A university's student rover team needs a new machine for an outdoor Mars-yard contest: a remotely driven, four-wheeled rover with a robot arm, a camera mast and a soil drill. It must cross sand and rubble, pick things up from the ground, work at a panel and bring back soil. The operators see only what its cameras send.

The team repairs it between runs in a teaching workshop with plain machines and hand tools. A wheel, one side's running gear or the whole arm must therefore come off without cutting or rewiring. One rover is built a year. It travels in a van and works in dry, dusty summer weather. Contest rules ask for a red stop button on the outside: one push must take the drive away and hold the rover and its arm where they are.

The maker is a small robotics firm. It has milling, turning, welding, sheet metal work, wood routing and several kinds of 3D printing, and regular suppliers for castings, mouldings, gears, springs, circuit boards and surface finishes.

| Need | Target or limit |
|---|---|
| Mass, ready to drive | 60 kg at most |
| Width; height with the arm folded | 1.2 m; 1.35 m at most |
| Clearance between the wheels | 200 mm |
| Uneven ground | all four wheels bear with one on a 300 mm rock |
| Slope, to climb and to stand on without power | 25° |
| Speed on the flat | 0.8 m/s |
| Turning | on the spot, on sand |
| Arm | 5 kg held 1.0 m from the shoulder; reaches the ground |
| Grip | objects 80 mm wide |
| Drill | 300 mm deep, 75 cm³ of soil |
| Supply and run | 24 V, 1 hour |
| Surroundings | sand and dust, dry |

## Design

**What the ground does to a 60 kg rover**

Standing level, each wheel carries about 147 N. On rubble one wheel can carry its whole side, about 300 N, and I take the same 300 N as a sideways knock at one tyre. On a 25° slope four wheels of 145 mm radius share 60 × 9.81 × sin 25° = 249 N, or 9 N m each. These cases size the chassis. The arm is sized by 5 kg at full stretch.

**Four wheels that all stay down**

A rigid frame lifts a wheel as soon as one stands on a rock. Springs at each wheel would follow the ground too, but the body would sway whenever the arm reaches out. I set the wheels on two rockers, joined by a differential. A 300 mm rock under one wheel tilts its rocker asin(300/850) = 21° against the other. The body takes the mean, so each rocker moves about 10° of its 20°.

A geared differential would put turning shafts on the rockers' axis, which I want for the cables. Instead a flat bar, 8 mm thick, turns on an upright post and links to each rocker 95 mm below its pivot. With 300 N on one wheel a link carries 300 × 425/95 = 1,340 N, and its rod ends are rated at 6 kN. The bar stops against 6 mm frames on the side walls.

Each rocker is a pair of 4 mm laser-cut 6061 plates round a 30 mm tube, with bars 28 mm wide at the hub. It turns on two 6005 bearings on a hollow 7075 axle, which also leads the cables out. A 40 × 2 mm cross tube joins the axles, so the 1.2 mm body sheet doesn't carry the rockers alone. A weight of 300 N × 215 mm and an outward knock of 300 N × 425 mm add up to 192 N m, which is 89 MPa in a section modulus of 2,160 mm³.

**Steering instead of skidding**

To skid round on the spot, each wheel must overcome 0.8 × 147 = 118 N of side friction. That asks 118 × 425/440 × 0.145 = 16.5 N m at the wheel, above the 12 N m that a compact gear motor gives for long. So every corner steers, 100° each way. With the friction taken at the tyre's edge, a standing wheel asks 118 × 0.066 = 8 N m. The drive, a 100:1 hollow strain wave unit behind a 3:1 belt, is rated at 15. The unit's own bearing carries the leg, and the wheel's cable runs through its bore.

The leg arches over the tyre, so the steering axis passes through the contact patch. It is sintered PA12 with skins that thin from 8 mm to 5 mm at the axle, 5 mm flanks and two inner ribs. The process makes the hollow arch in one piece, but asks for an opening that lets the powder out; the cable uses the same one. Steel sleeves carry the screws' clamping force, which nylon would creep away from.

**Wheels**

A 42 mm planetary motor, 43:1, sits inside the hollow spindle: 12 N m rated, 35 N m peak, 64 rpm. Its 0.4 N m brake holds 0.4 × 43 = 17 N m at the wheel. The hub runs on two sealed 50 × 65 × 7 bearings, whose seats lie 91 mm apart on either side of the wheel's centre plane. The soft polyurethane tyre has inner webs that wouldn't leave a one-piece mould, so it is moulded in two halves and bonded.

**An arm that reaches the ground**

A linear actuator at the shoulder would push about 1 kN on a 100 mm lever, and that lever shrinks toward the ends of a 150° range. I use rotary joints throughout: 450 mm of upper arm, 380 mm of forearm and 287 mm from the wrist's pitch axis to the grip, which is 1,117 mm in all.

At full stretch the load asks 5 × 9.81 × 1.117 = 55 N m at the shoulder, and the arm's own estimated weight about 50 more. With a size 25 unit, 160:1, the joint is rated at 100 and peaks at 176, so full stretch is for short holds; at the brief's 1.0 m the sum is about 96. The elbow needs about 48 N m at full stretch, which is its rating. The wrist's pitch needs about 17 of 24.

The first three joints are turned housings round bought reducers, frameless motors and brakes. The last three are complete bought actuators, because 60 and 80 mm units with drive and brake inside leave little for us to make. Plates carry the joints. Steel dowels take the torque at the joints' outputs, so there it doesn't depend on screw friction. At the first three joints they stand in radial slots, because a bought flange's hole circle may scatter.

The gripper's two fingers run on one left and right-hand screw. They open 100 mm and press with 100 N.

**Drilling without lifting the rover**

A drill on the arm would add its auger, motor and feed, about 2 kg, to a shoulder that has no torque to spare. The drill therefore has its own two posts at the rear and a 650 mm screw feed. With the mass midway between the axles, the rear wheels lift at 590 × 425/930 = 270 N, and sooner with the arm out in front. At full stretch with 5 kg that is about (590 × 0.425 − 105)/0.93 = 157 N, so the rover's computer must keep the feed locked until the arm's encoders show it folded; that lock isn't in the model yet. I rate the feed at 200 N. Its motor could peak at 400 N, so its drive's current is limited to that rating. The midway mass is a guess, and the smaller battery I ask for below moves it forward, so the rear wheels must be weighed with the arm folded before the 200 N stands.

The auger's flights have a pitch of 20 mm and hold the soil when they stand still. The carriage lifts them out, a cup swings under, and the auger runs backward to empty itself.

**Power, stop and cables**

The 24 V, 21 Ah pack lies at the rear, against the arm's weight. The stop button on the left rocker has two contacts. One opens the motor supply. The other drops a release line that disables every drive and closes the ten brakes, even if wheels rolling downhill keep the supply alive. Each motor cable from the power board has its own fuse and keyed outlet. A spiral cord inside the forearm takes up the roll, and a slip ring feeds the gripper.

**Building and mending it**

The tub gets its floor rails, cross tube and axles first, then the differential, electronics and battery. The rear wall brings the drill with it, and the nose brings the arm. The rockers slide on next, each held by one circlip, and the mast and lids close the body. For service a wheel comes off on six screws. The nose with the whole arm comes off on six more, once its leads are unplugged. One side's running gear comes off with its circlip and its link's screw, after its five leads are unplugged in the body and drawn out through the axle. Whether their plugs pass the 16 mm bore has to be worked out.

**Check against the brief**

- Mass: missed. I budgeted 55 kg, but the aluminium build comes to an estimated 63 kg. Carbon tubes and panels would win back only part of that. I must fit them and a smaller battery, as the run has 0.6 hours to spare; whether that saves 3 kg has to be worked out, and it leaves less weight against the arm.
- Width and height: met. The width is 1.01 m with the wheels straight and about 1.18 m at most as they steer; the height is 1.19 m.
- Clearance: met only over the middle 560 mm or so, with 231 mm under the drill's guide. Missed beside the wheels, where the feet of the legs hang down to 106 mm. Clearing 200 mm there takes wheels of 200 + 39 = 239 mm radius, which span 2 × (440 + 239) = 1,358 mm when steered square to the rover, past the 1.2 m allowed. Is the clear middle enough for the buyer?
- Uneven ground: met, 10° used of 20°.
- Slope: met for torque on firm ground even at 63 kg, with 9.5 N m needed, 12 rated and 17 held by the brakes. Grip and rolling drag on loose sand are to be tested.
- Speed: met, 0.97 m/s.
- Turning on the spot: met for torque, 8 N m of 15, and steering angle, atan(425/440) = 44° of 100°; behaviour in deep sand is to be tested.
- Arm: the geometry meets the reach with 1,117 mm and, from a shoulder 500 mm high, gets to the ground: 500 + 450 cos 80° − 380 cos 40° − 287 = 0 mm. The 5 kg is to be tested, since shoulder and elbow work close to their ratings and the fingers hold it with only 100 N. Two fingers then need a friction of 49/200 = 0.25, about all that bare nylon gives, so 2 mm of rubber faces the scoops' edges.
- Grip: met, 100 mm.
- Drill: the feed reaches 350 mm and the cup holds 90 cm³. Hard soil and the filling of the cup are to be tested; the feed's lock and its current limit are to be proved before the first hole.
- Run: 504 Wh × 0.8 at an estimated 250 W gives 1.6 hours with the present battery; to be tested before a smaller one is chosen.
- Stop: met by the circuit, and by the brakes at the wheels (17 N m for 9.5), shoulder (2 × 160 = 320 for 105) and elbow (160 for 48). The wrist brakes' torque isn't given, so I must ask their supplier. All of it is to be proved before the first drive.
- View: three cameras look forward, from the mast, the right rocker and the nose. None sees the drill or the ground behind, so a rear camera must be added. Whether the three show the gripper well enough is to be tested.
- Dust: seals, filters and brushes are fitted; to be tested.

The softest place is the nylon leg. I estimate that a 300 N side knock moves the contact patch 13 mm, and that needs a test before the contest.

The model that follows has neither the carbon parts nor the smaller battery nor the rear camera. I won't release it until the weight is settled and the buyer has answered on clearance.

design.py (build123d, millimetres) builds the pieces and their assembly, and ends with product, the parts list, where each made piece names the folder of its shop programs. Part 1 of 6:

FILE: design.py
"""Four-wheel student Mars rover with steered corners, rockers, a six-axis arm, a mast and a drill."""

import math
from collections import defaultdict, namedtuple
from functools import cache, partial

from build123d import *


# ---------------------------------------------------------------- Sizes
TRACK, WHEELBASE = 880, 850

# Wheel; z runs outboard along the axle
TYRE_R, TYRE_W, TYRE_WALL = 145, 132, 2
TYRE_WEBS, TYRE_WEB_T, TYRE_STRETCH, RIM_KEY, RIM_KEY_Z = 20, 1.6, 1, (1.5, 8, 8), 54
LUGS, LUG_H, LUG_W = 40, 2.5, 12
LUG_LINE = [(0, 9), (30, -7), (50, 1), (68, -3)]  # across the tread, round the tyre
RIM_D, RIM_HALF, DISC_T, RIM_PCD, SPOKE_W = 212, 60, 4, 202, 4.5
HUB_D, HUB_IN, HUB_OUT, HUB_PCD = 78, -68, 50, 71.5
WHEEL_PCD, WHEEL_PILOT = 54, 40
HUB_BEARING, HUB_SEATS = (50, 65, 7), (-58, 33)
SPINDLE_D, SPINDLE_FLANGE, SPINDLE_END, SPINDLE_PCD = 55, -119, 45, 66
WEAR_SLEEVE_T, WEAR_SLEEVE_L = 0.3, 10  # the seal's track
FOOT_D, FOOT_IN, FOOT_OUT = 78, -115, -70
GEARBOX_FACE, GEARBOX_PCD, WHEEL_MOTOR_L = 39, 35, 164
DRIVE_BOX = (118, 76, 40)

# Steering head; x runs outboard, y toward the rocker's middle
STEER_OUT, STEER_SEAT, PAD_LOW, PAD_D = 332, 352, 296, 84
RING_LOW, RING_TOP, RING_D, RIB_PCD, RIB_D, LID_T = 338, 380, 98, 96, 10, 3
LID_TOP = RING_TOP + LID_T
STEER_CENTRES, STEER_MOTOR_PCD, BELT_Z, BELT_TAKE_UP = 74.5, 32, 391, 1.5
BIG_PULLEY_D, BIG_TEETH, SMALL_PULLEY_D, SMALL_TEETH = 68, 72, 22.2, 24  # HTD 3M
HORN_REACH, HORN_ANGLE, HORN_Z, HORN_BEND = 64, 126, 455, 30
PLUGS, PLUG_L, PLUG_THREAD, PANEL_NUT_T = [(10, 112), (38, 112)], 44, 9, 3
PLUG_LOW = LID_TOP + PANEL_NUT_T + 0.5
PAD_T, LEG_RING_D, CLAMP_RING_T, BOLT_SLEEVE_D, BOLT_SLEEVE_HOLE = 22, 52, 3, 5, 4.95
POST_Y, POST_T, POST_LOW, POST_EYE, STAY_Z = 30, 15, 378, 470, 412
LEG_TOP, LEG_IN, LEG_HALF, LEG_KNEE, LEG_BLEND = 333, -72, (40, 35), (44, 28), 7  # half widths at the top and at the axle; outer and inner radius
LEG_SKIN, LEG_SHIN, LEG_SIDE, LEG_RIBS, LEG_RIBS_LOW, LEG_CABLE_Z = 8, 5, 5, (11, 16), 235, 315
LEG_WINDOWS = [[(-79, 318), (-101, 291), (-84, 295)], [(-84, 272), (-84, 244), (-99, 260)], [(-103, 238), (-103, 190), (-85, 203)]]
LEG_PORT, LEG_PORT_Z, PAD_WALL, PAD_SCREW_ANGLES = (20, 64), 256, 5, (-55, 0, 55)

# Rocker; x from the rover's middle
PIVOT_Z, PLATE_IN, PLATE_OUT, PLATE_T = 425, 306, 376, 4
PLATE_BAR, KNEE_BAR, HUB_BAR = 10, 15, 28  # 300 N sideways at one wheel bends them to 145 MPa
PLATE_GAP = PLATE_OUT - PLATE_IN
TUBE_X, TUBE_Z, TUBE_D, TUBE_HALF = 358, 359, 30, 417
TUBE_OFF = TUBE_X - TRACK / 2
ROCKER_BEARING, ROCKER_HUB_D, ROCKER_PCD = (25, 47, 12), 62, 54.5
TOP_BOLT, STRUT_BOLT, NODE_BOLT, TIE_BOLT, KNEE = (50, 574), (165, 388), (130, 330), (62, 520), (78, 408)
NODE_Y, NODE_TOP, BLOCK_R = 150, 402, 18
BLOCK_TOP, BLOCK_X = TOP_BOLT[1] + BLOCK_R, 332
BALL_W, SPACER_L, SHORT_SLEEVE, LONG_SLEEVE, ROD_END_GAP = 9, 3, 26, 35, 34
TIE_X = PLATE_OUT - SHORT_SLEEVE - BALL_W / 2
STRUT_L = math.dist(TOP_BOLT, STRUT_BOLT)
TIE_L = math.dist(TIE_BOLT, (WHEELBASE / 2 - POST_Y, POST_EYE))
GREEN_BOX, GREEN_Z, CAMERA_NECK = (126, 58, 62), 42, 16
CAMERA_COMPUTER_Y, BOX_FAN, BOX_FAN_Z, BOX_FILTER = -4, (40, 10, 32, 3), 37, (39, 3)  # the fan's size, depth, hole spacing and thread
BLOCK_SCREWS = [(0, -22, 0), (0, 22, 0)]

# Differential
LINK_X, LINK_Z, STUD_D = 270, NODE_BOLT[1], 14
BAR_Y, BAR_T, BAR_W, BAR_SWING, BAR_BUSH = 150, 8, 22, 7, (20, 23, 11.5, 30)
BAR_Z = LINK_Z - BALL_W / 2 - BAR_T
PIVOT_D, PIVOT_PCD, PIVOT_FLANGE_T, PIVOT_TOP = 24, 38, 4, 435
STOP_FRAME, STOP_LAND, BRUSH = (114, 34, 6), (212, 236), (88, 18, 1.5)

# Body
HALF_W, FRONT, REAR, FLOOR, TOP, SHEET, BEND_R = 225, -280, 410, 258, 553, 1.2, 1.5
REAR_T, LID_SPLIT = 1.5, 90
CLAMP_T, RAIL, RAIL_T, RAIL_HOLES = 3, 20, 2, 12
FLOOR_TOP, WALL_FACE, REAR_FACE = FLOOR + SHEET, FRONT - SHEET, REAR + REAR_T
CORNER_POST = 12
CORNER_X = HALF_W - SHEET - CORNER_POST / 2
SIDE_SCREWS_Z, END_SCREWS_Z = (285, 400, 515), (300, 415, 530)
LID_X, DECK_SCREWS_Y, HATCH_SCREWS_Y = 211, (-245, 60), (120, 375)
AXLE_PCD, AXLE_PIN_X = 58, 211
AXLE_SPIGOT = 55  # glued into the cross tube
NOSE_Y, NOSE_HALF, NOSE_ROOT, NOSE_TOP = -550, 133, 190, 425
NOSE_CAMERA_Z = 355
NOSE_CORNER, NOSE_CORNER_S, NOSE_CORNER_Z = 13, 9, (298, 368)
DECK_Z, DECK_T = 395, 6
NOSE_COLUMNS = [(-112, -530), (112, -530), (-165, -302), (165, -302)]
ARM_GROMMET, BAY_GROMMET, DRILL_GROMMET = (110, 470), (110, 340), (150, 400)
FAN, FILTER, MASTER_SWITCH = (160, 490), (64, 56, 5), (-160, 400)
TRAY, TRAY_Y, TRAY_T, STANDOFF_L, BOARD_STANDOFF = (380, 230), -147, 1.5, 20, 10
BOARD, BOARD_T, BOARD_AT, OUTLET_PITCH, OUTLET_Y = (160, 124), 1.6, (94, 40), 14, 45
BATTERY, BATTERY_Y, STRAP_W, CRADLE_T, PAD, PAD_GAP = (260, 125, 90), 320, 60, 4, (30, 50, 3), 2
FLOOR_RAIL, FLOOR_RAIL_T, FLOOR_RAIL_HOLES, FLOOR_BOLTS_X = 15, 1, 8.5, (-200, -70, 70, 200)
FLOOR_RAILS_Y = (FRONT + 1, BAR_Y + 30, REAR - RAIL - 3)  # at the front edge, behind the bar's pivot and behind the battery
FLOOR_BOLTS = [(x, y + FLOOR_RAIL_HOLES) for y in FLOOR_RAILS_Y for x in FLOOR_BOLTS_X]

# Arm
ARM_Y, SHOULDER_Z, UPPER_ARM, FOREARM = -420, 500, 450, 380
POSE = (-10, -23, 128, 23, 54, -8)  # A1 to A6, from the arm stretched upright
FORK_X, FORK_T, FORK_R, BASE_DROP, BASE_T = 72, 6, 42, 82, 12
CHEEK_X, CHEEK_T, CHEEK_HALF, SHOULDER_R, ELBOW_R = 60, 4, 38, 58, 42
WEB_HALF, WEB_END, SHROUD, SHROUD_END = 35, 320, 65, 112
WEB_SCREWS = [(s, n) for s in (90, 200, 310) for n in (-29, 29)]
TRUSS_FROM, TRUSS_PITCH, TRUSS_BAYS = 70, 52, 6
COVER_SCREWS = [(TRUSS_FROM + TRUSS_PITCH * k, 0) for k in (1.5, 5.5)]
CAP_SCREWS, COVER_SEAT, COVER_END = [(0, -35), (0, 35)], 8.6, UPPER_ARM - 23  # the cover's side walls end square, short of the elbow's cap
SLOT_PLATE, SLOT_PLATE_AT = (92, 126), (12, 45)
SLOT_PLATE_SCREWS = [(x, y) for x in (-20, 20) for y in (-26, 52)]
YOKE_X, YOKE_T, YOKE_R, CROSS_Z, CROSS_T, CROSS_HALF = 49, 3, 48, 52, 8, 36
ACTUATOR_D, TOOL_ACTUATOR_D, ACTUATOR_L, ACTUATOR_REAR_PCD, ACTUATOR_PCD = 80, 60, 63, 50, 30
FORE_TUBE_D, FLANGE_T, BRACKET_HALF, BRACKET_FOOT = 40, 6, 29, 50
BRACKET_LEG_T, BRACKET_FOOT_T, BRACKET_ROOT = 10, 8, 6.5  # A4's peak of 48 N m bends the foot to 80 MPa
A4_CLOCK, A5_CLOCK, ACTUATOR_SOCKET_D = -90, 45, 11  # they turn the sockets to an open side
ACTUATOR_PLUGS = {"Wrist plug": (15, 8, 30, 48), "Pitch plug": (14, 3.5, 0, 9), "Tool plug": (12.4, 30, 90, 14)}  # diameter and height of the neck; rise and length of the body
CORD_R, CORD_PITCH, CORD_TURNS, CORD_FROM, CORD_EXIT = 15, 12, 9, 60, 13  # the spiral cord in the forearm
SLIP_RING_D, SLIP_RING_L, SLIP_FLANGE_D, SLIP_SOCKET_X = 11, 22, 20, -16
A4_OUT = CROSS_Z + CROSS_T + ACTUATOR_L
FORE_TUBE_L = FOREARM - BRACKET_FOOT - A4_OUT - 2 * FLANGE_T
CAN_D, CAN_RIM, CAN_FLOOR, CAN_END = 124, 24, 2, 122
CAN_TOP = BRACKET_FOOT + CAN_FLOOR
CAN_PLATE, CAN_PLATE_Z, CAN_PLATE_ANGLE = (34, 18), 108, 125

# Gripper; z runs along the tool, the fingers open along y
TOOL_FLANGE, PALM_FLOOR, PALM_RING_D = 108, 5, 40
PALM_HALF, PALM_L, PALM_TOP, PALM_END, END_T = 36, 82, 120, 182, 4
GRIP_MOTOR_Z, GRIP_SCREW_Z, GRIP_ROD_X, GRIP_TRAVEL, GRIP_LEAD, NUT_Y = 137, 167, 22, 50, 2, 19
PALM_SCREWS = [(x, z) for x in (-29, 29) for z in (128, 146)]
SCOOP_TOP, TIP, SCOOP_HALF, SCOOP_DEEP, FINGER_BACK, MARKER, MARKER_Z = 244, 315, 36, 30, 42, 52, 212
SCOOP_SCREWS, SCOOP_RUBBER = [(-11, 262), (11, 262)], 2  # the rubber's thickness on the edges that grip

# Mast
MAST_Y, MAST_D, MAST_TOP, MAST_PCD = 20, 40, 1020, 68
MAST_LOW, MAST_SOCKET, MAST_WINDOW = 474, 28, 460
DRUM, DRUM_LOW, DRUM_H, LED_ROWS, LED_COLUMNS = (196, 126), 992, 88, 9, 56
DRUM_SCREWS = [(x, y) for x in (-35, 35) for y in (-57, 57)]
MAST_CAMERA, ANTENNA, RADIO, RECEIVER, RADIO_D, RADIO_H = (0, -42), (56, 0), (0, 22), (-50, 0), 48, 90

# Drill
DRILL_Y, DRILL_POST_X, DRILL_POST_D, DRILL_LOW, DRILL_DECK = 505, 62, 30, 262, 350
CARRIAGE_Z, CARRIAGE_H, FEED_TRAVEL, FEED_SPARE, FEED_LEAD, DRILL_HEAD_H = 1000, 130, 650, 5, 2, 30
FEED_AT, FEED_NUT_Z = (60, -65), 14
RAILS_Z = (285, 531)
DRILL_BOLTS, RAIL_BOLTS = [[(x, z) for x in (-half, half) for z in RAILS_Z] for half in (105, 202)]
COLLAR_T, CONE_H, CONE_PCD, SLEEVE_D, SLEEVE_LOW, SLEEVE_TOP = 12, 90, 56, 32, 330, 925
AUGER_TIP, AUGER_POINT, AUGER_PITCH, AUGER_D, CUTTER_D, AUGER_BEARING = 300, 8, 20, 29, 35, (20, 42, 12)
GUIDE_LOW, GUIDE_T, GUIDE_FUNNEL = 231, 15, (43, 6)
CUP_D, CUP_H, CUP_PIVOT, CUP_SWING, CUP_ARM_Z, CUP_ARM_T, SERVO, SERVO_SEAT = 56, 44, (-50, 40), 80, 288, 4, (40, 20, 38), 308
HEAD_SCREWS_Z = (4.5, 11, 17.5)
DRILL_HEAD_Z = CARRIAGE_Z + CARRIAGE_H + FEED_SPARE
DRILL_POST_L = DRILL_HEAD_Z + DRILL_HEAD_H - DRILL_LOW - 12

# A strain wave unit's name gives its torque at 2000 rpm. These turn at 1000 rpm at most, where they bear their mean limits of 39, 49 and 108 N m, and peaks of 54, 92 and 176.
# Hollow strain wave units: flange, its thickness, bolt circle, holes and screw; body and its depth; output face's height, diameter, bolt circle, holes and screw; input end's depth, diameter and bolt circle; shaft and bore; dowels in the output, and the first one's angle
Reducer = namedtuple("Reducer", "od ft pcd n m body depth out out_d out_pcd out_n out_m low in_d in_pcd shaft bore pins pin_at")
SIZE_17 = Reducer(84, 7, 74, 12, 3, 64, 28.5, 20, 54, 40, 12, 3, 35.5, 32, 25.5, 24, 19, 2, 0)
SIZE_20 = Reducer(95, 8, 84, 12, 3, 74, 25.5, 19, 62, 46, 8, 4, 31.5, 34, 27.5, 26, 21, 4, 22.5)
SIZE_25 = Reducer(115, 9, 102, 12, 4, 90, 27.5, 21, 76, 57, 12, 4, 33.5, 42, 35.5, 35, 29, 4, 15)

# Arm joints: the reducer; stator's diameter, stack, length and bore; rotor's bore; barrel, rear bore and length of the housing; depth of its web; the bearing in the web
Drive = namedtuple("Drive", "gear stator stack coil gap seat barrel rear length web bearing")
SMALL_JOINT = Drive(SIZE_20, 70, 10, 20, 51, 42, 80, 67, 88, 50, (40, 52, 7))
LARGE_JOINT = Drive(SIZE_25, 85, 13, 24, 63, 52, 95, 81, 106, 56, (50, 65, 7))
PORT_D, PORT_Z, PORT_COLLAR, SOCKET_OUT = 12, 11, 3, PLUG_THREAD + 1  # M12 x 1 sockets
WEB_T, BRAKE_L, COVER_T, DRIVER_T, DRIVER_PCD, IDLER_D, ENCODER_T = 8, 14, 5, 9, 48, 20, 4
COVER_BORE, OUTPUT_HOLE, SHOULDER_HOLE, IDLER_PLAY = 15, 30, 38, 0.6

PITCH = {3: 0.5, 4: 0.7, 5: 0.8, 6: 1, 8: 1.25, 12: 1, 22: 1.5}
CLEAR = {3: 3.4, 4: 4.5, 5: 5.5, 6: 6.6}
PILOT, CLINCH_HOLE = 2.2, {4: 5.4, 5: 6.4}  # for 2.9 tapping screws, and for clinch nuts
DOWEL_D, DOWEL_L, DOWEL_IN = 4, 10, 6  # ISO 2338, and how deep it is driven
DOWEL_TIGHT, DOWEL_SNUG, DOWEL_GLUED = 3.98, 4.02, 4.1  # its holes
DOWEL_SLOT, FORK_SLOT, SLOT_TRAVEL = 4.05, 6.05, 1  # milled slots: their flanks carry torque, their length takes up the scatter of the dowels' spacing

# ---------------------------------------------------------------- Features that many pieces share
X, Y, Z = Vector(1, 0, 0), Vector(0, 1, 0), Vector(0, 0, 1)
ORIGIN = [(0, 0, 0)]
ON = (Align.CENTER, Align.CENTER, Align.MIN)
UNDER = (Align.CENTER, Align.CENTER, Align.MAX)
CUT = Mode.SUBTRACT


def polar(r, angle):
    return r * math.cos(math.radians(angle)), r * math.sin(math.radians(angle))


def circle_of(pcd, count, z=0, start=0):
    """Points of a bolt circle at height z."""
    return [(*polar(pcd / 2, start + 360 * k / count), z) for k in range(count)]


def level(spots, z):
    return [(s[0], s[1], z) for s in spots]


def facing(point, way):
    return Plane(origin=point, z_dir=way).location


def holes(points, way, d, depth):
    """Holes that enter at the points; way points out of the material."""
    with Locations(*[facing(p, way) for p in points]):
        Cylinder(d / 2, depth, align=UNDER, mode=CUT)


def tapped(points, way, m, depth):
    """Blind threads, with the core drilled three pitches deeper."""
    holes(points, way, m, depth)
    holes(points, way, m - PITCH[m], depth + 3 * PITCH[m])


def mouths(points, way, d, size=1):
    """Lead-ins of the holes that enter at the points."""
    with Locations(*[facing(p, way) for p in points]):
        Cone(d / 2, d / 2 + size, size, align=UNDER, mode=CUT)


def bosses(points, way, d, height):
    with Locations(*[facing(p, way) for p in points]):
        Cylinder(d / 2, height, align=ON)


def block(x0, x1, y0, y1, z0, z1, mode=Mode.ADD):
    with Locations(((x0 + x1) / 2, (y0 + y1) / 2, (z0 + z1) / 2)):
        Box(abs(x1 - x0), abs(y1 - y0), abs(z1 - z0), mode=mode)


def outline(points):
    return Face(Wire.make_polygon([(*p, 0) for p in points])) if signed_area(points) > 0 else outline(points[::-1])


def signed_area(points):
    return sum(a[0] * b[1] - b[0] * a[1] for a, b in zip(points, points[1:] + points[:1])) / 2


def lead_ins(profile, size=0.4):
    """A turned profile (r, z) with every square outside corner chamfered; a third number is that corner's own chamfer."""
    sense, out = math.copysign(1, signed_area(profile)), []
    for before, corner, after in zip(profile[-1:] + profile, profile, profile[1:] + profile[:1]):
        p = Vector(corner[:2])
        a, b = (Vector(before[:2]) - p).normalized(), (Vector(after[:2]) - p).normalized()
        c = corner[2] if len(corner) > 2 else size
        if c and p.X > 0 and sense * b.cross(a).Z > 0.99:
            out += [(round(q.X, 3), round(q.Y, 3)) for q in (p + a * c, p + b * c)]
        else:
            out.append(corner[:2])
    return out


def turned(profile, mode=Mode.ADD):
    """Revolves a profile (r, z) about z."""
    revolve(Plane.XZ * outline(list(profile)), axis=Axis.Z, mode=mode)


def ring(inner, outer, z0, z1, mode=Mode.ADD):
    turned([(inner / 2, z0), (outer / 2, z0), (outer / 2, z1), (inner / 2, z1)], mode)


def corners(sketch, hollow):
    """The sharp corners of a sketch: its inside ones, or its outside ones."""
    face, found = sketch.faces()[0], []
    ends = [(e @ t, e.tangent_at(t) * way) for e in face.edges() for t, way in ((0, 1), (1, -1))]
    for vertex in face.vertices():
        a, b = [way for point, way in ends if (point - Vector(vertex)).length < 1e-4][:2]
        if a.dot(b) > -0.99 and face.is_inside(Vector(vertex) + (a + b).normalized() * 0.2) != hollow:
            found.append(vertex)
    return found


def bars(pairs, width, mode=Mode.ADD):
    """Round-ended bars of a lattice, in a sketch."""
    for a, b in pairs:
        with Locations(((a[0] + b[0]) / 2, (a[1] + b[1]) / 2)):
            SlotCenterToCenter(math.dist(a, b), width, rotation=math.degrees(math.atan2(b[1] - a[1], b[0] - a[0])), mode=mode)


def discs(spots, d, mode=Mode.ADD):
    with Locations(*[s[:2] for s in spots]):
        Circle(d / 2, mode=mode)


def slots(spots, d, travel):
    """Cuts holes that are drawn out along y, in a sketch."""
    bars([((x, y - travel / 2), (x, y + travel / 2)) for x, y, *_ in spots], d, CUT)


def radial_slots(spots, width, mode=CUT):
    """Slots that point away from the middle of their bolt circle, in a sketch."""
    for x, y, *_ in spots:
        with Locations(Location((x, y), math.degrees(math.atan2(y, x)))):
            SlotCenterToCenter(SLOT_TRAVEL, width, mode=mode)


def beside(line, distance):
    """A polyline moved to its left."""
    points = [Vector(p) for p in line]
    sides = [Z.cross((b - a).normalized()) for a, b in zip(points, points[1:])]
    moved = [p + (m + n) * (distance / (1 + m.dot(n))) for p, m, n in zip(points, sides[:1] + sides, sides + sides[-1:])]
    return [(p.X, p.Y) for p in moved]


def bent(line, t, r):
    """The section of bent sheet along its middle line, with inside radius r."""
    left, right = beside(line, t / 2), beside(line, -t / 2)
    face = outline(left + right[::-1])
    for k in range(1, len(line) - 1):
        turns_left = signed_area(line[k - 1:k + 2]) > 0
        for spot, radius in ((left[k], r if turns_left else r + t), (right[k], r + t if turns_left else r)):
            face = face.fillet_2d(radius, [face.vertices().sort_by_distance((*spot, 0))[0]])
    return face


def output_dowels(g, z=0):
    return circle_of(g.out_pcd, g.pins, z, g.pin_at)


def output_screws(g, z=0):
    return [p for p in circle_of(g.out_pcd, g.out_n, z) if all(math.dist(p, q) > 1 for q in output_dowels(g, z))]


def actuator_dowels(z=0):
    return circle_of(ACTUATOR_PCD, 2, z, 30)


def make_clamp_ring(d, bore, screws):
    """Spreads the screws' pull over a nylon flange; they tighten it down on steel sleeves"""
    with BuildPart() as clamp:
        with BuildSketch():
            Circle(d / 2)
            Circle(bore / 2, mode=CUT)
            discs(screws, CLEAR[3], CUT)
        extrude(amount=CLAMP_RING_T)
    return clamp.part


def make_tube(d, wall, length):
    """Sawn tube along z."""
    with BuildPart() as tube:
        ring(d - 2 * wall, d, 0, length)
    return tube.part


# ---------------------------------------------------------------- Wheel
def tyre_section(grow):
    """The carcass in section, grown by so much all round."""
    crown, half, shoulder = TYRE_R - LUG_H + grow, TYRE_W / 2 - LUG_H + grow, TYRE_R - 11 + grow
    with BuildSketch() as section:
        with BuildLine():
            Polyline((shoulder, -half), (RIM_D / 2 - 5, -half), (RIM_D / 2 - 5, half), (shoulder, half))
            ThreePointArc((shoulder, half), (crown, 0), (shoulder, -half))
        make_face()
        fillet(section.vertices().group_by(Axis.X)[-1], 13 + grow)
    return Plane.XZ * section.sketch


def rim_keys(play, mode):
    """Under each web and bead; they carry the torque and the side load"""
    high, wide, long = RIM_KEY
    with Locations((0, 0, -RIM_KEY_Z), (0, 0, RIM_KEY_Z)):
        with PolarLocations(RIM_D / 2, TYRE_WEBS):
            Box(2 * high, wide + play, long + play, mode=mode)


def make_tyre_half_a():
    """A soft shell with zigzag lugs, stretched over its barrel."""
    flanks = [(t + LUG_W / 2, z) for z, t in LUG_LINE] + [(t - LUG_W / 2, z) for z, t in LUG_LINE[::-1]]
    lug = extrude(Plane.YZ.offset(TYRE_R - 24) * outline(flanks), amount=26, dir=X)
    with BuildPart() as half:
        with PolarLocations(0, LUGS, start_angle=180 / LUGS):
            add(lug)
        revolve(tyre_section(LUG_H), axis=Axis.Z, mode=Mode.INTERSECT)
        revolve(tyre_section(0), axis=Axis.Z)
        with BuildPart(mode=CUT):
            revolve(tyre_section(-TYRE_WALL), axis=Axis.Z)
            ring(RIM_D - 20, RIM_D + 6, RIM_HALF - 12, RIM_HALF + 3, CUT)  # bead
            with PolarLocations(TYRE_R - 25, TYRE_WEBS):  # webs that carry the tread
                Box(60, TYRE_WEB_T, TYRE_W, mode=CUT)
            Cylinder((RIM_D - TYRE_STRETCH) / 2, TYRE_W)
        rim_keys(0.2, CUT)
        split(bisect_by=Plane.XY)
    return half.part


def make_tyre_half_b():
    first = make_tyre_half_a()
    with BuildPart() as half:
        add(first)
        mirror(about=Plane.XY, mode=Mode.REPLACE)
    return half.part


def make_rim_barrel():
    with BuildPart() as barrel:
        turned(lead_ins([(RIM_D / 2 - 2, -RIM_HALF), (RIM_D / 2, -RIM_HALF), (RIM_D / 2, RIM_HALF), (RIM_D / 2 - 2, RIM_HALF)]))
        bosses(circle_of(RIM_PCD, 6, -RIM_HALF), Z, 9, 2 * RIM_HALF)
        rim_keys(0, Mode.ADD)
        for side in (-1, 1):
            holes(circle_of(RIM_PCD, 6, side * RIM_HALF), Z * side, PILOT, 12)
    return barrel.part


def make_lattice_disc(centre, bore, bolted):
    """Crossed spokes between a centre ring and the rim."""
    with BuildPart() as disc:
        with BuildSketch() as sketch:
            Circle(RIM_D / 2)
            Circle(RIM_D / 2 - 9.5, mode=CUT)
            Circle(centre / 2)
            bars([(polar(centre / 2 - 3, a), polar(RIM_PCD / 2, a + lean)) for a in range(0, 360, 40) for lean in (-33, 33)], SPOKE_W)
            Circle(bore / 2, mode=CUT)
            discs(circle_of(RIM_PCD, 6), 3.2, CUT)
            if bolted:
                discs(circle_of(WHEEL_PCD, 6), CLEAR[5], CUT)
        extrude(amount=DISC_T)
    return disc.part


def make_outer_disc():
    return make_lattice_disc(72, WHEEL_PILOT + 0.3, True)


def make_inner_disc():
    return make_lattice_disc(HUB_D + 14, HUB_D + 0.4, False)


HUB_SEAT_R, SPINDLE_SEAT_R = HUB_BEARING[1] / 2 - 0.015, HUB_BEARING[0] / 2 - 0.01  # N7 for the turning ring; g6 for the standing one, between shoulder and circlip
HUB_PROFILE = lead_ins([  # seats of the seal and both bearings
    (34, HUB_IN), (HUB_D / 2, HUB_IN), (HUB_D / 2, -48, 0), (33, -48), (33, 30), (HUB_D / 2, 30, 0), (HUB_D / 2, HUB_OUT),
    (HUB_SEAT_R, HUB_OUT), (HUB_SEAT_R, HUB_SEATS[1]), (31, HUB_SEATS[1]), (31, HUB_SEATS[0] + HUB_BEARING[2]),
    (HUB_SEAT_R, HUB_SEATS[0] + HUB_BEARING[2]), (HUB_SEAT_R, HUB_IN + 8), (34, HUB_IN + 8)])


def make_wheel_hub():
    with BuildPart() as hub:
        turned(HUB_PROFILE)
        tapped(circle_of(HUB_PCD, 6, HUB_OUT, 30), Z, 3, 8)
    return hub.part


DRIVE_FLANGE_PROFILE = lead_ins([
    (6, HUB_OUT - 2), (HUB_SEAT_R - 0.045, HUB_OUT - 2), (HUB_SEAT_R - 0.045, HUB_OUT), (HUB_D / 2, HUB_OUT), (HUB_D / 2, HUB_OUT + 4), (32, HUB_OUT + 4),
    (32, RIM_HALF), (WHEEL_PILOT / 2, RIM_HALF), (WHEEL_PILOT / 2, RIM_HALF + 5), (6, RIM_HALF + 5)])
KEY_W, KEYWAY_TO = 4, 7.8  # DIN 6885 on a 12 shaft


def make_drive_flange():
    with BuildPart() as flange:
        turned(DRIVE_FLANGE_PROFILE)
        block(0, KEYWAY_TO, -KEY_W / 2, KEY_W / 2, HUB_OUT - 2, RIM_HALF + 5, CUT)
        holes(circle_of(HUB_PCD, 6, HUB_OUT + 4, 30), Z, CLEAR[3], 4)
        holes(circle_of(WHEEL_PCD, 6, RIM_HALF), Z, 5, 12)
    return flange.part


CLIP_Z = HUB_SEATS[1] + HUB_BEARING[2]
SPINDLE_PROFILE = lead_ins([  # a long lead-in for the wear sleeve and the seal's lips; DIN 471 groove for a 50 shaft
    (25.5, SPINDLE_FLANGE), (FOOT_D / 2, SPINDLE_FLANGE), (FOOT_D / 2, FOOT_IN), (SPINDLE_D / 2, FOOT_IN), (SPINDLE_D / 2, HUB_SEATS[0] - 2), (SPINDLE_D / 2 - 0.9, HUB_SEATS[0]),
    (SPINDLE_SEAT_R, HUB_SEATS[0]), (SPINDLE_SEAT_R, CLIP_Z, 0), (23.5, CLIP_Z), (23.5, CLIP_Z + 2.15), (SPINDLE_SEAT_R, CLIP_Z + 2.15, 0), (SPINDLE_SEAT_R, SPINDLE_END),
    (12.05, SPINDLE_END), (12.05, GEARBOX_FACE, 0), (21.5, GEARBOX_FACE), (21.5, HUB_SEATS[1] - 2), (22.5, HUB_SEATS[1] - 4), (22.5, FOOT_OUT - 1), (25.5, FOOT_OUT - 4)])


def make_spindle():
    with BuildPart() as spindle:
        turned(SPINDLE_PROFILE)
        holes(circle_of(SPINDLE_PCD, 4, SPINDLE_FLANGE, 45), -Z, CLEAR[4], 4)
        holes(circle_of(SPINDLE_PCD, 2, SPINDLE_FLANGE, 90), -Z, 3, 4)
        holes(circle_of(GEARBOX_PCD, 4, SPINDLE_END, 45), Z, CLEAR[4], SPINDLE_END - GEARBOX_FACE)
    return spindle.part


WHEEL_DRIVER_SCREWS = [(-20, 0, 0), (20, 0, 0)]


def make_drive_cover():
    """Holds the wheel's servo drive; z = 0 lies on the spindle's flange, -x is up."""
    high, wide, deep = DRIVE_BOX
    with BuildPart() as cover:
        with BuildSketch():
            with Locations((36 - high / 2, 0)):
                RectangleRounded(high, wide, 15)
        extrude(amount=-deep)
        fillet(cover.edges().group_by(Axis.Z)[0], 6)
        with BuildSketch(Plane.XY.offset(-2)):
            with Locations((36 - high / 2, 0)):
                RectangleRounded(high - 5, wide - 5, 12.5)
        extrude(amount=5 - deep, mode=CUT)
        with BuildSketch():
            RectangleRounded(60, 60, 5)
        extrude(amount=-2, mode=CUT)
        bosses(circle_of(SPINDLE_PCD, 2, 0, 90), -Z, 9, deep - 4)
        holes(circle_of(SPINDLE_PCD, 2, 0, 90), Z, CLEAR[3], deep)
        holes(circle_of(SPINDLE_PCD, 2, -deep, 90), -Z, 6.4, deep - 26.5)
        holes(level(WHEEL_DRIVER_SCREWS, -deep), -Z, CLEAR[3], 3)
        bosses([(38 - high, 0, -14)], -X, 16, 12)  # cable entry
        holes([(26 - high, 0, -14)], -X, 7, 16)
    return cover.part


# ---------------------------------------------------------------- Leg and steering head
LEG_INSERTS = [(FOOT_IN, y, TYRE_R + z) for y, z, _ in circle_of(SPINDLE_PCD, 4, 0, 45)]
PAD_UNDER = STEER_OUT - PAD_T


def leg_arch(skin, shin, side):
    """The leg's arch round the tyre, less a skin that thins to shin at the axle, and less its side walls."""
    outer, inner, knee = (FOOT_IN + skin, LEG_TOP - skin), (LEG_IN - skin, PAD_LOW + skin), PAD_LOW - LEG_KNEE[1] - 10
    top, low = [half - side for half in LEG_HALF]
    with BuildPart() as arch:
        with BuildSketch(Plane.XZ) as flank:
            add(outline([(0, outer[1]), outer, (outer[0], knee), (FOOT_IN + shin, TYRE_R), (LEG_IN - shin, TYRE_R), (inner[0], knee), inner, (0, inner[1])]))
            fillet(flank.vertices().sort_by_distance((*outer, 0))[0], LEG_KNEE[0] - skin)
            fillet(flank.vertices().sort_by_distance((*inner, 0))[0], LEG_KNEE[1] + skin)
        extrude(amount=PAD_D, both=True)
        extrude(Plane.YZ * outline([(top, LEG_TOP), (-top, LEG_TOP), (-low, TYRE_R), (low, TYRE_R)]), amount=2 * PAD_D, both=True, mode=Mode.INTERSECT)
    return arch.solid()


def pad_well(less):
    """Under the pad: room for the clamp ring, and a hollow on the outboard side"""
    with BuildSketch() as well:
        Circle(PAD_D / 2 - PAD_WALL - less)
        with Locations((10 + less, 0)):
            Rectangle(PAD_D, PAD_D, align=(Align.MAX, Align.CENTER), mode=CUT)
        Circle(LEG_RING_D / 2 + 0.5 - less)
    return Plane.XY.offset(PAD_LOW) * well.sketch


def pad_screws(r):
    return [([(*polar(r, angle), PAD_LOW + 6)], Vector(polar(1, angle))) for angle in PAD_SCREW_ANGLES]


def make_leg():
    arch, hollow = leg_arch(0, 0, 0), leg_arch(LEG_SKIN, LEG_SHIN, LEG_SIDE)
    rims = arch.edges().filter_by(lambda e: abs(e.center().Y) > 30 and e.center().X < -1 and e.center().Z > TYRE_R + 1)
    with BuildPart() as leg:
        add(arch.fillet(LEG_BLEND, rims))
        with BuildPart(mode=CUT):
            add(hollow)
            for side in (-1, 1):
                block(FOOT_IN, 0, side * LEG_RIBS[0], side * LEG_RIBS[1], LEG_RIBS_LOW, LEG_TOP, CUT)
        turned(lead_ins([(0, PAD_LOW), (PAD_D / 2, PAD_LOW, 0), (PAD_D / 2, STEER_OUT + 3), (0, STEER_OUT + 3)]))
        bosses([(FOOT_IN, 0, TYRE_R)], X, FOOT_D, FOOT_OUT - FOOT_IN)
        with BuildSketch(Plane.XZ) as windows:
            for window in LEG_WINDOWS:
                add(outline(window))
            fillet(windows.vertices(), 3.5)
        extrude(amount=PAD_D, both=True, mode=CUT)
        with BuildSketch(Plane.YZ.offset(FOOT_IN)):  # the cable comes out here, and so does the powder
            with Locations((0, LEG_PORT_Z)):
                Ellipse(LEG_PORT[0] / 2, LEG_PORT[1] / 2)
        extrude(amount=LEG_SKIN + 4, mode=CUT)
        holes([(FOOT_IN - 5, 0, TYRE_R)], -X, SPINDLE_D + 0.3, 55)
        holes([(FOOT_IN + 14, 0, TYRE_R)], -X, FOOT_D - 9, FOOT_OUT - FOOT_IN - 24)  # relief between the spindle's two lands
        holes(LEG_INSERTS, -X, 5, 11)
        holes([(0, 0, STEER_OUT + 3)], Z, 66, 3)
        holes([(0, 0, STEER_OUT)], Z, 26, PAD_T)
        extrude(pad_well(0), amount=PAD_UNDER - PAD_LOW, mode=CUT)
        block(-PAD_D / 2 - 2, 0, -4, 4, PAD_UNDER, LEG_CABLE_Z + 8, CUT)  # cable way
        holes(output_screws(SIZE_17, STEER_OUT), Z, BOLT_SLEEVE_HOLE, PAD_T)
        holes(output_dowels(SIZE_17, STEER_OUT), Z, DOWEL_SNUG, DOWEL_IN)
        for points, way in pad_screws(PAD_D / 2):
            holes(points, way, 3.2, PAD_WALL + 1)
    return leg.part


def make_pad_cap():
    """Keeps what the tyre throws up out of the pad's well; its screws show round the pad's foot."""
    with BuildPart() as cap:
        extrude(pad_well(0.25), amount=1.5)
        for points, way in pad_screws(PAD_D / 2 - PAD_WALL - 0.7):
            with Locations(Plane(origin=(*points[0][:2], PAD_LOW), x_dir=way)):
                Box(8, 7, 10, align=(Align.MAX, Align.CENTER, Align.MIN))
            holes(points, way, PILOT, 8)
    return cap.part


def make_leg_ring():
    return make_clamp_ring(LEG_RING_D, 28, output_screws(SIZE_17))


def ribbed_ring():
    Circle(RING_D / 2)
    discs(circle_of(RIB_PCD, 8, 0, 22.5), RIB_D)


def lid_screws(hand, z):
    return [(x, y * hand, z) for x, y, _ in circle_of(RIB_PCD, 4, 0, 22.5)]


LUG_END, POST_SEAT = 60, (32, POST_T + 0.4, 3.5)
LUG = [(TUBE_OFF, (LUG_END - 3) / 2, 40, LUG_END + 3), (TUBE_OFF + 26, 12.5, 52, 31)]  # the tube's boss and its bridge: middle, length, width


def make_steering_housing(hand):
    """The ring that takes the reducer from below, with the lug for the rocker's tube."""
    with BuildPart() as housing:
        with BuildSketch(Plane.XY.offset(RING_LOW)) as plan:
            ribbed_ring()
            for x, y, long, wide in LUG:
                with Locations((x, y * hand)):
                    Rectangle(long, wide)
            fillet(corners(plan, True), 6.5)
            fillet(corners(plan, False), 4)
        extrude(amount=RING_TOP - RING_LOW)
        holes([(0, 0, RING_LOW)], -Z, SIZE_17.od + 2, STEER_SEAT - RING_LOW)
        holes([(0, 0, RING_TOP)], Z, RING_D - 8, RING_TOP - STEER_SEAT - 8)
        holes([(0, 0, RING_TOP)], Z, SIZE_17.body + 0.02, RING_TOP - RING_LOW)
        holes(circle_of(SIZE_17.pcd, 6, STEER_SEAT), -Z, 3, 8)
        tapped(lid_screws(hand, RING_TOP), Z, 3, 7)
        holes([(TUBE_OFF, LUG_END * hand, TUBE_Z)], Y * hand, TUBE_D + 0.1, LUG_END - (WHEELBASE / 2 - TUBE_HALF))
        holes([(TUBE_OFF, POST_Y * hand, RING_TOP)], Z, CLEAR[6], RING_TOP - RING_LOW)
        with BuildSketch(Plane.XY.offset(POST_LOW)):  # the post's seat
            with Locations((TUBE_OFF, POST_Y * hand)):
                RectangleRounded(*POST_SEAT)
        extrude(amount=RING_TOP - POST_LOW, mode=CUT)
    return housing.part


def make_steering_housing_a():
    return make_steering_housing(1)


def make_steering_housing_b():
    return make_steering_housing(-1)


HORN_SCREWS = [(HORN_REACH, -15, 0), (HORN_REACH, 15, 0)]


def make_steering_lid(hand):
    """Carries the conduit, the two sockets, and the motor in slots that set the belt."""
    horn = [Vector(p).rotate(Axis.Z, HORN_ANGLE * hand) for p in HORN_SCREWS]
    with BuildPart() as lid:
        with BuildSketch() as plan:
            ribbed_ring()
            add(outline([(x, y * hand) for x, y in [(-30, 30), (-58, 36), (-58, 54), (-26, 92), (-4, 126), (52, 126), (52, 100), (30, 74), (30, 30)]]))
            fillet(corners(plan, False), 6)
            Circle(SIZE_17.body / 2 + 0.5, mode=CUT)
            discs(lid_screws(hand, 0), CLEAR[3], CUT)
            slots([(0, STEER_CENTRES * hand)], 22.3, BELT_TAKE_UP)
            slots([(x, y + STEER_CENTRES * hand) for x, y, _ in circle_of(STEER_MOTOR_PCD, 4, 0, 45)], CLEAR[3], BELT_TAKE_UP)
            discs([(x, y * hand) for x, y in PLUGS], 12.3, CUT)
            discs([(p.X, p.Y) for p in horn], 3, CUT)
        extrude(amount=LID_T)
    return lid.part


def make_steering_lid_a():
    return make_steering_lid(1)


def make_steering_lid_b():
    return make_steering_lid(-1)


def make_steering_pulley():
    """z = 0 lies on the reducer's input end. 72 teeth, HTD 3M, with elliptic grooves"""
    with BuildPart() as pulley:
        with BuildSketch(Plane.XY.offset(-2)):
            Circle(BIG_PULLEY_D / 2)
            with PolarLocations(BIG_PULLEY_D / 2, BIG_TEETH):
                Ellipse(1.3, 1, mode=CUT)
        extrude(amount=11)
        for z in (-3.5, 9):
            ring(0, BIG_PULLEY_D + 4, z, z + 1.5)
        holes([(0, 0, -3.5)], -Z, SIZE_17.in_d + 0.2, 3.5)
        holes([(0, 0, 10.5)], Z, 52, 6.5)
        holes([(0, 0, 4)], Z, SIZE_17.bore, 4)
        holes(circle_of(SIZE_17.in_pcd, 3, 4), Z, CLEAR[3], 4)
    return pulley.part


def make_conduit():
    """Lines the reducer's spinning bore and turns the wheel's cable toward the plugs; z = 0 lies on the lid."""
    top = HORN_Z - LID_TOP
    with BuildLine(Plane.XZ) as way:
        FilletPolyline((0, 18), (0, top), (HORN_REACH + 10, top), radius=HORN_BEND)
    with BuildPart() as conduit:
        sweep(Face(Wire.make_circle(11, Plane.XY.offset(18))), way.wire())
        ring(0, SIZE_17.bore - 2, RING_LOW - LID_TOP, 20)
        bosses([(HORN_REACH, 0, 0)], Z, 16, top - 4)
        with BuildSketch():
            bars([[p[:2] for p in HORN_SCREWS]], 18)
        extrude(amount=3)
        sweep(Face(Wire.make_circle(6.5, Plane.XY.offset(18))), way.wire(), mode=CUT)
        ring(0, 13, RING_LOW - LID_TOP, 18, CUT)
        holes(level(HORN_SCREWS, 3), Z, CLEAR[3], 3)
    return conduit.part


def make_post():
    """The tapered horn for the upper tie; it lies in x and y, its foot on y = 0."""
    eye = POST_EYE - POST_LOW
    with BuildPart() as post:
        with BuildSketch(Plane.XY.offset(-POST_T / 2)) as side:
            add(outline([(-12, 0), (12, 0), (12, 4), (5, eye - 8), (5, eye + 8), (-5, eye + 8), (-5, eye - 8), (-12, 4)]))
            fillet(side.vertices().group_by(Axis.Y)[-1], 2)
        extrude(amount=POST_T)
        tapped([(0, 0, 0)], -Y, 6, 17)
        holes([(5, eye, 0)], X, 6, 10)
        holes([(0, STAY_Z - POST_LOW, POST_T / 2)], Z, 8.1, POST_T)
    return post.part


STAY_L = WHEELBASE / 2 - POST_Y + POST_T / 2 - (NODE_Y - 8)


def make_stay_rod():
    return make_tube(8, 1, STAY_L)


CLIP_SCREWS = [(-13, 0, 0), (13, 0, 0)]


def make_stay_clip():
    with BuildPart() as clip:
        with BuildSketch(Plane.XZ) as face:
            add(outline([(-18, 0), (18, 0), (18, 4), (8, 4), (8, 18), (-8, 18), (-8, 4), (-18, 4)]))
            fillet(face.vertices().group_by(Axis.Y)[-1], 7)
            discs([(0, STAY_Z - NODE_TOP)], 8.2, CUT)
        extrude(amount=8, both=True)
        holes(level(CLIP_SCREWS, 4), Z, 3.2, 4)
    return clip.part


# ---------------------------------------------------------------- Rocker
def both(spot):
    return [(-spot[0], spot[1]), spot]


def make_rocker_plate(stud_hole):
    """A lattice in x (fore and aft) and y (height); the link's stud stands in its lower chord."""
    pivot, foot = (0, PIVOT_Z), (0, LINK_Z)
    halves = {PLATE_BAR: [(TOP_BOLT, TIE_BOLT), (TIE_BOLT, KNEE), (STRUT_BOLT, NODE_BOLT), (NODE_BOLT, foot), (pivot, TIE_BOLT)], KNEE_BAR: [(KNEE, STRUT_BOLT), (KNEE, NODE_BOLT)], HUB_BAR: [(pivot, KNEE)]}
    bolts = [p for spot in (TOP_BOLT, STRUT_BOLT, NODE_BOLT, TIE_BOLT) for p in both(spot)]
    with BuildPart() as plate:
        with BuildSketch():
            for wide, half in halves.items():
                bars(half + [((-a[0], a[1]), (-b[0], b[1])) for a, b in half], wide)
            bars([both(TOP_BOLT), both(TIE_BOLT), (pivot, foot)], PLATE_BAR)
            discs(bolts, 22)
            discs([foot], 24)
            discs([pivot], ROCKER_HUB_D + 6)
            discs([pivot], 42, CUT)
            discs(bolts, CLEAR[6], CUT)
            discs([foot], stud_hole, CUT)
            discs([(x, y + PIVOT_Z) for x, y, _ in circle_of(ROCKER_PCD, 4, 0, 45)], CLEAR[4], CUT)
        extrude(amount=PLATE_T)
    return plate.part


def make_inner_rocker_plate():
    return make_rocker_plate(STUD_D + 0.2)


def make_outer_rocker_plate():
    return make_rocker_plate(CLEAR[6])


ROCKER_SEAT_R, AXLE_SEAT_R = ROCKER_BEARING[1] / 2 - 0.01, ROCKER_BEARING[0] / 2 - 0.01  # N7 against a shoulder, and g6
ROCKER_HUB_PROFILE = lead_ins([  # seats of two 6005 bearings
    (ROCKER_SEAT_R, 0), (ROCKER_HUB_D / 2, 0), (ROCKER_HUB_D / 2, 15, 0), (26, 15), (26, PLATE_GAP - 15), (ROCKER_HUB_D / 2, PLATE_GAP - 15, 0), (ROCKER_HUB_D / 2, PLATE_GAP),
    (ROCKER_SEAT_R, PLATE_GAP), (ROCKER_SEAT_R, PLATE_GAP - 12), (22, PLATE_GAP - 12), (22, 12), (ROCKER_SEAT_R, 12)])


def make_rocker_hub():
    with BuildPart() as hub:
        turned(ROCKER_HUB_PROFILE)
        tapped(circle_of(ROCKER_PCD, 4, 0, 45), -Z, 4, 9)
        tapped(circle_of(ROCKER_PCD, 4, PLATE_GAP, 45), Z, 4, 9)
    return hub.part


AXLE_IN, AXLE_OUT = PLATE_IN - HALF_W, PLATE_OUT - HALF_W
AXLE_PROFILE = lead_ins([  # z = 0 lies on the side wall; DIN 471 groove for a 25 shaft
    (8, -AXLE_SPIGOT, 1.5), (17.95, -AXLE_SPIGOT), (17.95, 0), (36, 0), (36, 6), (15, 6), (15, AXLE_IN), (AXLE_SEAT_R, AXLE_IN), (AXLE_SEAT_R, AXLE_OUT, 0), (11.95, AXLE_OUT),
    (11.95, AXLE_OUT + 1.3), (AXLE_SEAT_R, AXLE_OUT + 1.3, 0), (AXLE_SEAT_R, AXLE_OUT + 5), (8, AXLE_OUT + 5, 1.5)])


def axle_screws(z):
    """Above and below the cross tube; x runs fore and aft."""
    return [(*polar(AXLE_PCD / 2, angle), z) for angle in (60, 120, 240, 300)]


def make_stub_axle():
    with BuildPart() as axle:
        turned(AXLE_PROFILE)
        holes(axle_screws(6), Z, CLEAR[5], 6)
        holes([(18, 0, AXLE_PIN_X - HALF_W)], X, DOWEL_GLUED, 18)
    return axle.part


CROSS_TUBE_HALF, CROSS_TUBE_PORT, CABLE_PORT_D, PORT_SLEEVE = HALF_W - SHEET, 150, 22, (45, 2.4, 60)

def make_cross_tube():
    """Joins the two axles; the rockers' cables enter by ports in its front, where the rover's weight doesn't strain it"""
    with BuildPart() as tube:
        ring(36, 40, -CROSS_TUBE_HALF, CROSS_TUBE_HALF)
        holes([(0, -20, z) for z in (-CROSS_TUBE_PORT, CROSS_TUBE_PORT)], -Y, CABLE_PORT_D, 20)
        holes([(0, -20, z) for z in (-AXLE_PIN_X, 0, AXLE_PIN_X)], -Y, DOWEL_GLUED, 20)  # pins that place and clock the axles and the saddle
    return tube.part


def make_port_sleeve():
    """Doubles the cross tube round a port, for the wheels' push and pull"""
    d, wall, long = PORT_SLEEVE
    with BuildPart() as sleeve:
        ring(d - 2 * wall, d, -long / 2, long / 2)
        holes([(0, -d / 2, 0)], -Y, CABLE_PORT_D, d / 2)
    return sleeve.part


def make_rocker_tube():
    with BuildPart() as tube:
        ring(TUBE_D - 3, TUBE_D, -TUBE_HALF, TUBE_HALF)
        holes([(0, TUBE_D / 2, z * (WHEELBASE / 2 - POST_Y)) for z in (-1, 1)], Y, CLEAR[6], TUBE_D)
        holes([(TUBE_D / 2, 0, z) for z in (-NODE_Y, NODE_Y)], X, DOWEL_GLUED, TUBE_D / 2)  # pins that place and clock the nodes
    return tube.part


def make_node(hand):
    """Holds the tube between the plates; x = 0 lies on the inner plate."""
    with BuildPart() as node:
        with BuildSketch(Plane.YZ) as side:
            add(outline([(y * hand, z) for y, z in [(116, 318), (146, 318), (182, 340), (182, NODE_TOP), (132, NODE_TOP), (116, 380)]]))
            fillet(side.vertices(), 9)
        extrude(amount=PLATE_GAP)
        holes([(TUBE_X - PLATE_IN, 190 * hand, TUBE_Z)], Y * hand, TUBE_D + 0.2, 80)
        mouths([(TUBE_X - PLATE_IN, 116 * hand, TUBE_Z)], -Y * hand, TUBE_D + 0.2)
        holes([(PLATE_GAP, NODE_Y * hand, TUBE_Z)], X, DOWEL_GLUED, PLATE_OUT - TUBE_X)
        with BuildSketch(Plane.XZ.offset(-110 * hand)):  # lightening
            with Locations((18, TUBE_Z)):
                RectangleRounded(26, 36, 8)
        extrude(amount=80, dir=Y * hand, mode=CUT)
        holes([(0, y * hand, z) for y, z in (STRUT_BOLT, NODE_BOLT)], -X, CLEAR[6], PLATE_GAP)
        holes([(0, 143 * hand, 386), (0, 153 * hand, 333)], -X, 14, PLATE_GAP)
        holes([(TUBE_X - PLATE_IN + x, NODE_Y * hand, NODE_TOP) for x, _, _ in CLIP_SCREWS], Z, PILOT, 11)
    return node.part


def make_node_a():
    return make_node(1)


def make_node_b():
    return make_node(-1)


def make_top_block():
    """Joins the plates' tops, and carries the stop button or the camera; x = 0 lies on the inner plate."""
    middle = BLOCK_X - PLATE_IN
    with BuildPart() as top:
        with BuildSketch(Plane.YZ):
            bars([both(TOP_BOLT)], 2 * BLOCK_R)
        extrude(amount=PLATE_GAP)
        block(4, PLATE_GAP - 4, -38, 38, BLOCK_TOP - 2 * BLOCK_R, BLOCK_TOP - 3, CUT)
        with BuildSketch(Plane.YZ.offset(4)):  # hollow round the bolts
            bars([both(TOP_BOLT)], 2 * BLOCK_R - 6)
            discs(both(TOP_BOLT), 15, CUT)
        extrude(amount=PLATE_GAP - 8, mode=CUT)
        holes([(0, y, z) for y, z in both(TOP_BOLT)], -X, CLEAR[6], PLATE_GAP)
        holes([(middle, 0, BLOCK_TOP)], Z, 22.3, 3)  # standard 22 mm button hole
        holes([(middle + x, y, BLOCK_TOP) for x, y, _ in BLOCK_SCREWS], Z, 3.2, 3)
    return top.part


FERRULE_PROFILE = lead_ins([(3, 0), (7, 0, 1), (7, 12), (4.95, 12), (4.95, 22), (3, 22)], 0.3)


def make_ferrule():
    with BuildPart() as ferrule:
        turned(FERRULE_PROFILE)
    return ferrule.part


def make_strut_tube():
    return make_tube(12, 1, STRUT_L - 2 * ROD_END_GAP)


def make_tie_tube():
    return make_tube(12, 1, TIE_L - 2 * ROD_END_GAP)


def make_link_tube():
    return make_tube(12, 1, BAR_Y - 2 * ROD_END_GAP)


def make_short_sleeve():
    return make_tube(9, 1.2, SHORT_SLEEVE)


def make_long_sleeve():
    return make_tube(9, 1.2, LONG_SLEEVE)


GREEN_SCREWS = [(-54, 0, 0), (54, 0, 0)]
CAMERA_SCREWS = [(-14, 0, 0), (14, 0, 0)]
CAMERA_COMPUTER_SCREWS = [(-40, CAMERA_COMPUTER_Y, 0), (40, CAMERA_COMPUTER_Y, 0)]
BOX_FAN_AT = Plane(origin=(0, GREEN_BOX[1] / 2 - 2, BOX_FAN_Z), x_dir=X, z_dir=-Y)
AIR_OUTLETS = [((x * a, y * b), (x * c, y * e)) for x in (-1, 1) for y, a, b, c, e in ((1, 32, 21, 46, 21), (1, 53, 9, 53, 15), (-1, 53, 9, 53, 15))]


def fan_screws(fan, z=0):
    return [(x * fan[2] / 2, y * fan[2] / 2, z) for x in (-1, 1) for y in (-1, 1)]


def green_plan(less):
    with BuildSketch() as plan:
        Rectangle(GREEN_BOX[0] - 2 * less, GREEN_BOX[1] - 2 * less)
        chamfer(plan.vertices(), 12 - less / 2)
        fillet(plan.vertices(), 5 - less)
    return plan.sketch


def make_camera_pedestal():
    with BuildPart() as pedestal:
        with BuildSketch():
            RectangleRounded(52, 58, 10)
        extrude(amount=GREEN_Z - 3)
        extrude(Plane.XY.offset(GREEN_Z - 3) * green_plan(1), amount=3)
        with BuildSketch():
            RectangleRounded(44, 32, 8)
        extrude(amount=GREEN_Z - 3, mode=CUT)
        with BuildSketch(Plane.XY.offset(GREEN_Z)):  # the fan's air leaves downward
            bars(AIR_OUTLETS, 6)
        extrude(amount=-3, mode=CUT)
        holes([(0, 0, GREEN_Z)], Z, 22, 3)
        holes(BLOCK_SCREWS, -Z, PILOT, 12)
        holes(level(GREEN_SCREWS, GREEN_Z), Z, 3.2, 3)
        holes(level(CAMERA_COMPUTER_SCREWS, GREEN_Z), Z, CLEAR[3], 3)
    return pedestal.part


def make_green_box():
    high = GREEN_BOX[2]
    with BuildPart() as box:
        extrude(green_plan(0), amount=high)
        fillet(box.edges().group_by(Axis.Z)[-1], 2)
        extrude(green_plan(2), amount=high - 3, mode=CUT)
        for x, _, _ in GREEN_SCREWS:
            block(x * 0.92, x * 1.14, -4, 4, 0, high - 2)
        holes(GREEN_SCREWS, -Z, PILOT, 12)
        holes(level(CAMERA_SCREWS, high), Z, CLEAR[3], 3)
        holes([(0, 0, high)], Z, 10, 3)
        with BuildSketch(BOX_FAN_AT):  # the fan's grille in the rear wall
            bars([((-half, y), (half, y)) for y, half in ((-13, 6), (-6.5, 13), (0, 15), (6.5, 13), (13, 6))], 5)
            discs(fan_screws(BOX_FAN), CLEAR[3])
        extrude(amount=-2, mode=CUT)
    return box.part


def make_camera_neck():
    with BuildPart() as neck:
        with BuildSketch():
            RectangleRounded(44, 26, 6)
            discs(CAMERA_SCREWS, CLEAR[3], CUT)
            Circle(5, mode=CUT)
        extrude(amount=CAMERA_NECK)
    return neck.part


# ---------------------------------------------------------------- Differential
STUD_L = PLATE_OUT - LINK_X - BALL_W / 2


def make_link_stud():
    """Passes the inner plate and butts on the outer one."""
    with BuildPart() as stud:
        ring(0, STUD_D, 0, STUD_L)
        tapped([(0, 0, 0)], -Z, 6, 13)
        tapped([(0, 0, STUD_L)], Z, 6, 13)
    return stud.part


def make_differential_bar():
    """Its four lands lean by the swing, so that they meet the stop frames flat."""
    near, far = STOP_LAND
    half = [(25, 25), (near, BAR_W / 2 + (far - near) * math.tan(math.radians(BAR_SWING))), (far, BAR_W / 2)]
    with BuildPart() as bar:
        with BuildSketch():
            upper = [(-x, y) for x, y in half[::-1]] + half
            add(outline(upper + [(x, -y) for x, y in upper[::-1]]))
            bars([((-LINK_X, 0), (LINK_X, 0))], BAR_W)
            bars([((side * 32, 0), (side * 135, 0)) for side in (-1, 1)], 14, CUT)
            discs(both((LINK_X, 0)), 6.1, CUT)
            Circle(BAR_BUSH[1] / 2, mode=CUT)
        extrude(amount=BAR_T)
    return bar.part


STOP_Z, STOP_GAP = BAR_Z + BAR_T / 2, BAR_T + 2
STOP_HALF = STOP_LAND[1] * math.sin(math.radians(BAR_SWING)) + BAR_W / 2 * math.cos(math.radians(BAR_SWING))
STOP_SCREWS = [(x * (STOP_FRAME[0] / 2 - 7), y * (STOP_FRAME[1] / 2 - 6), 0) for x in (-1, 1) for y in (-1, 1)]


def make_stop_frame():
    """Round the bar, outside the wall."""
    long, high, thick = STOP_FRAME
    with BuildPart() as frame:
        with BuildSketch():
            RectangleRounded(long, high, 5)
            RectangleRounded(2 * STOP_HALF, STOP_GAP, 0.8, mode=CUT)
            discs(STOP_SCREWS, CLEAR[4], CUT)
        extrude(amount=thick)
    return frame.part


PIVOT_H, JOURNAL_R = BAR_Z - 1 - FLOOR, BAR_BUSH[0] / 2 - 0.02
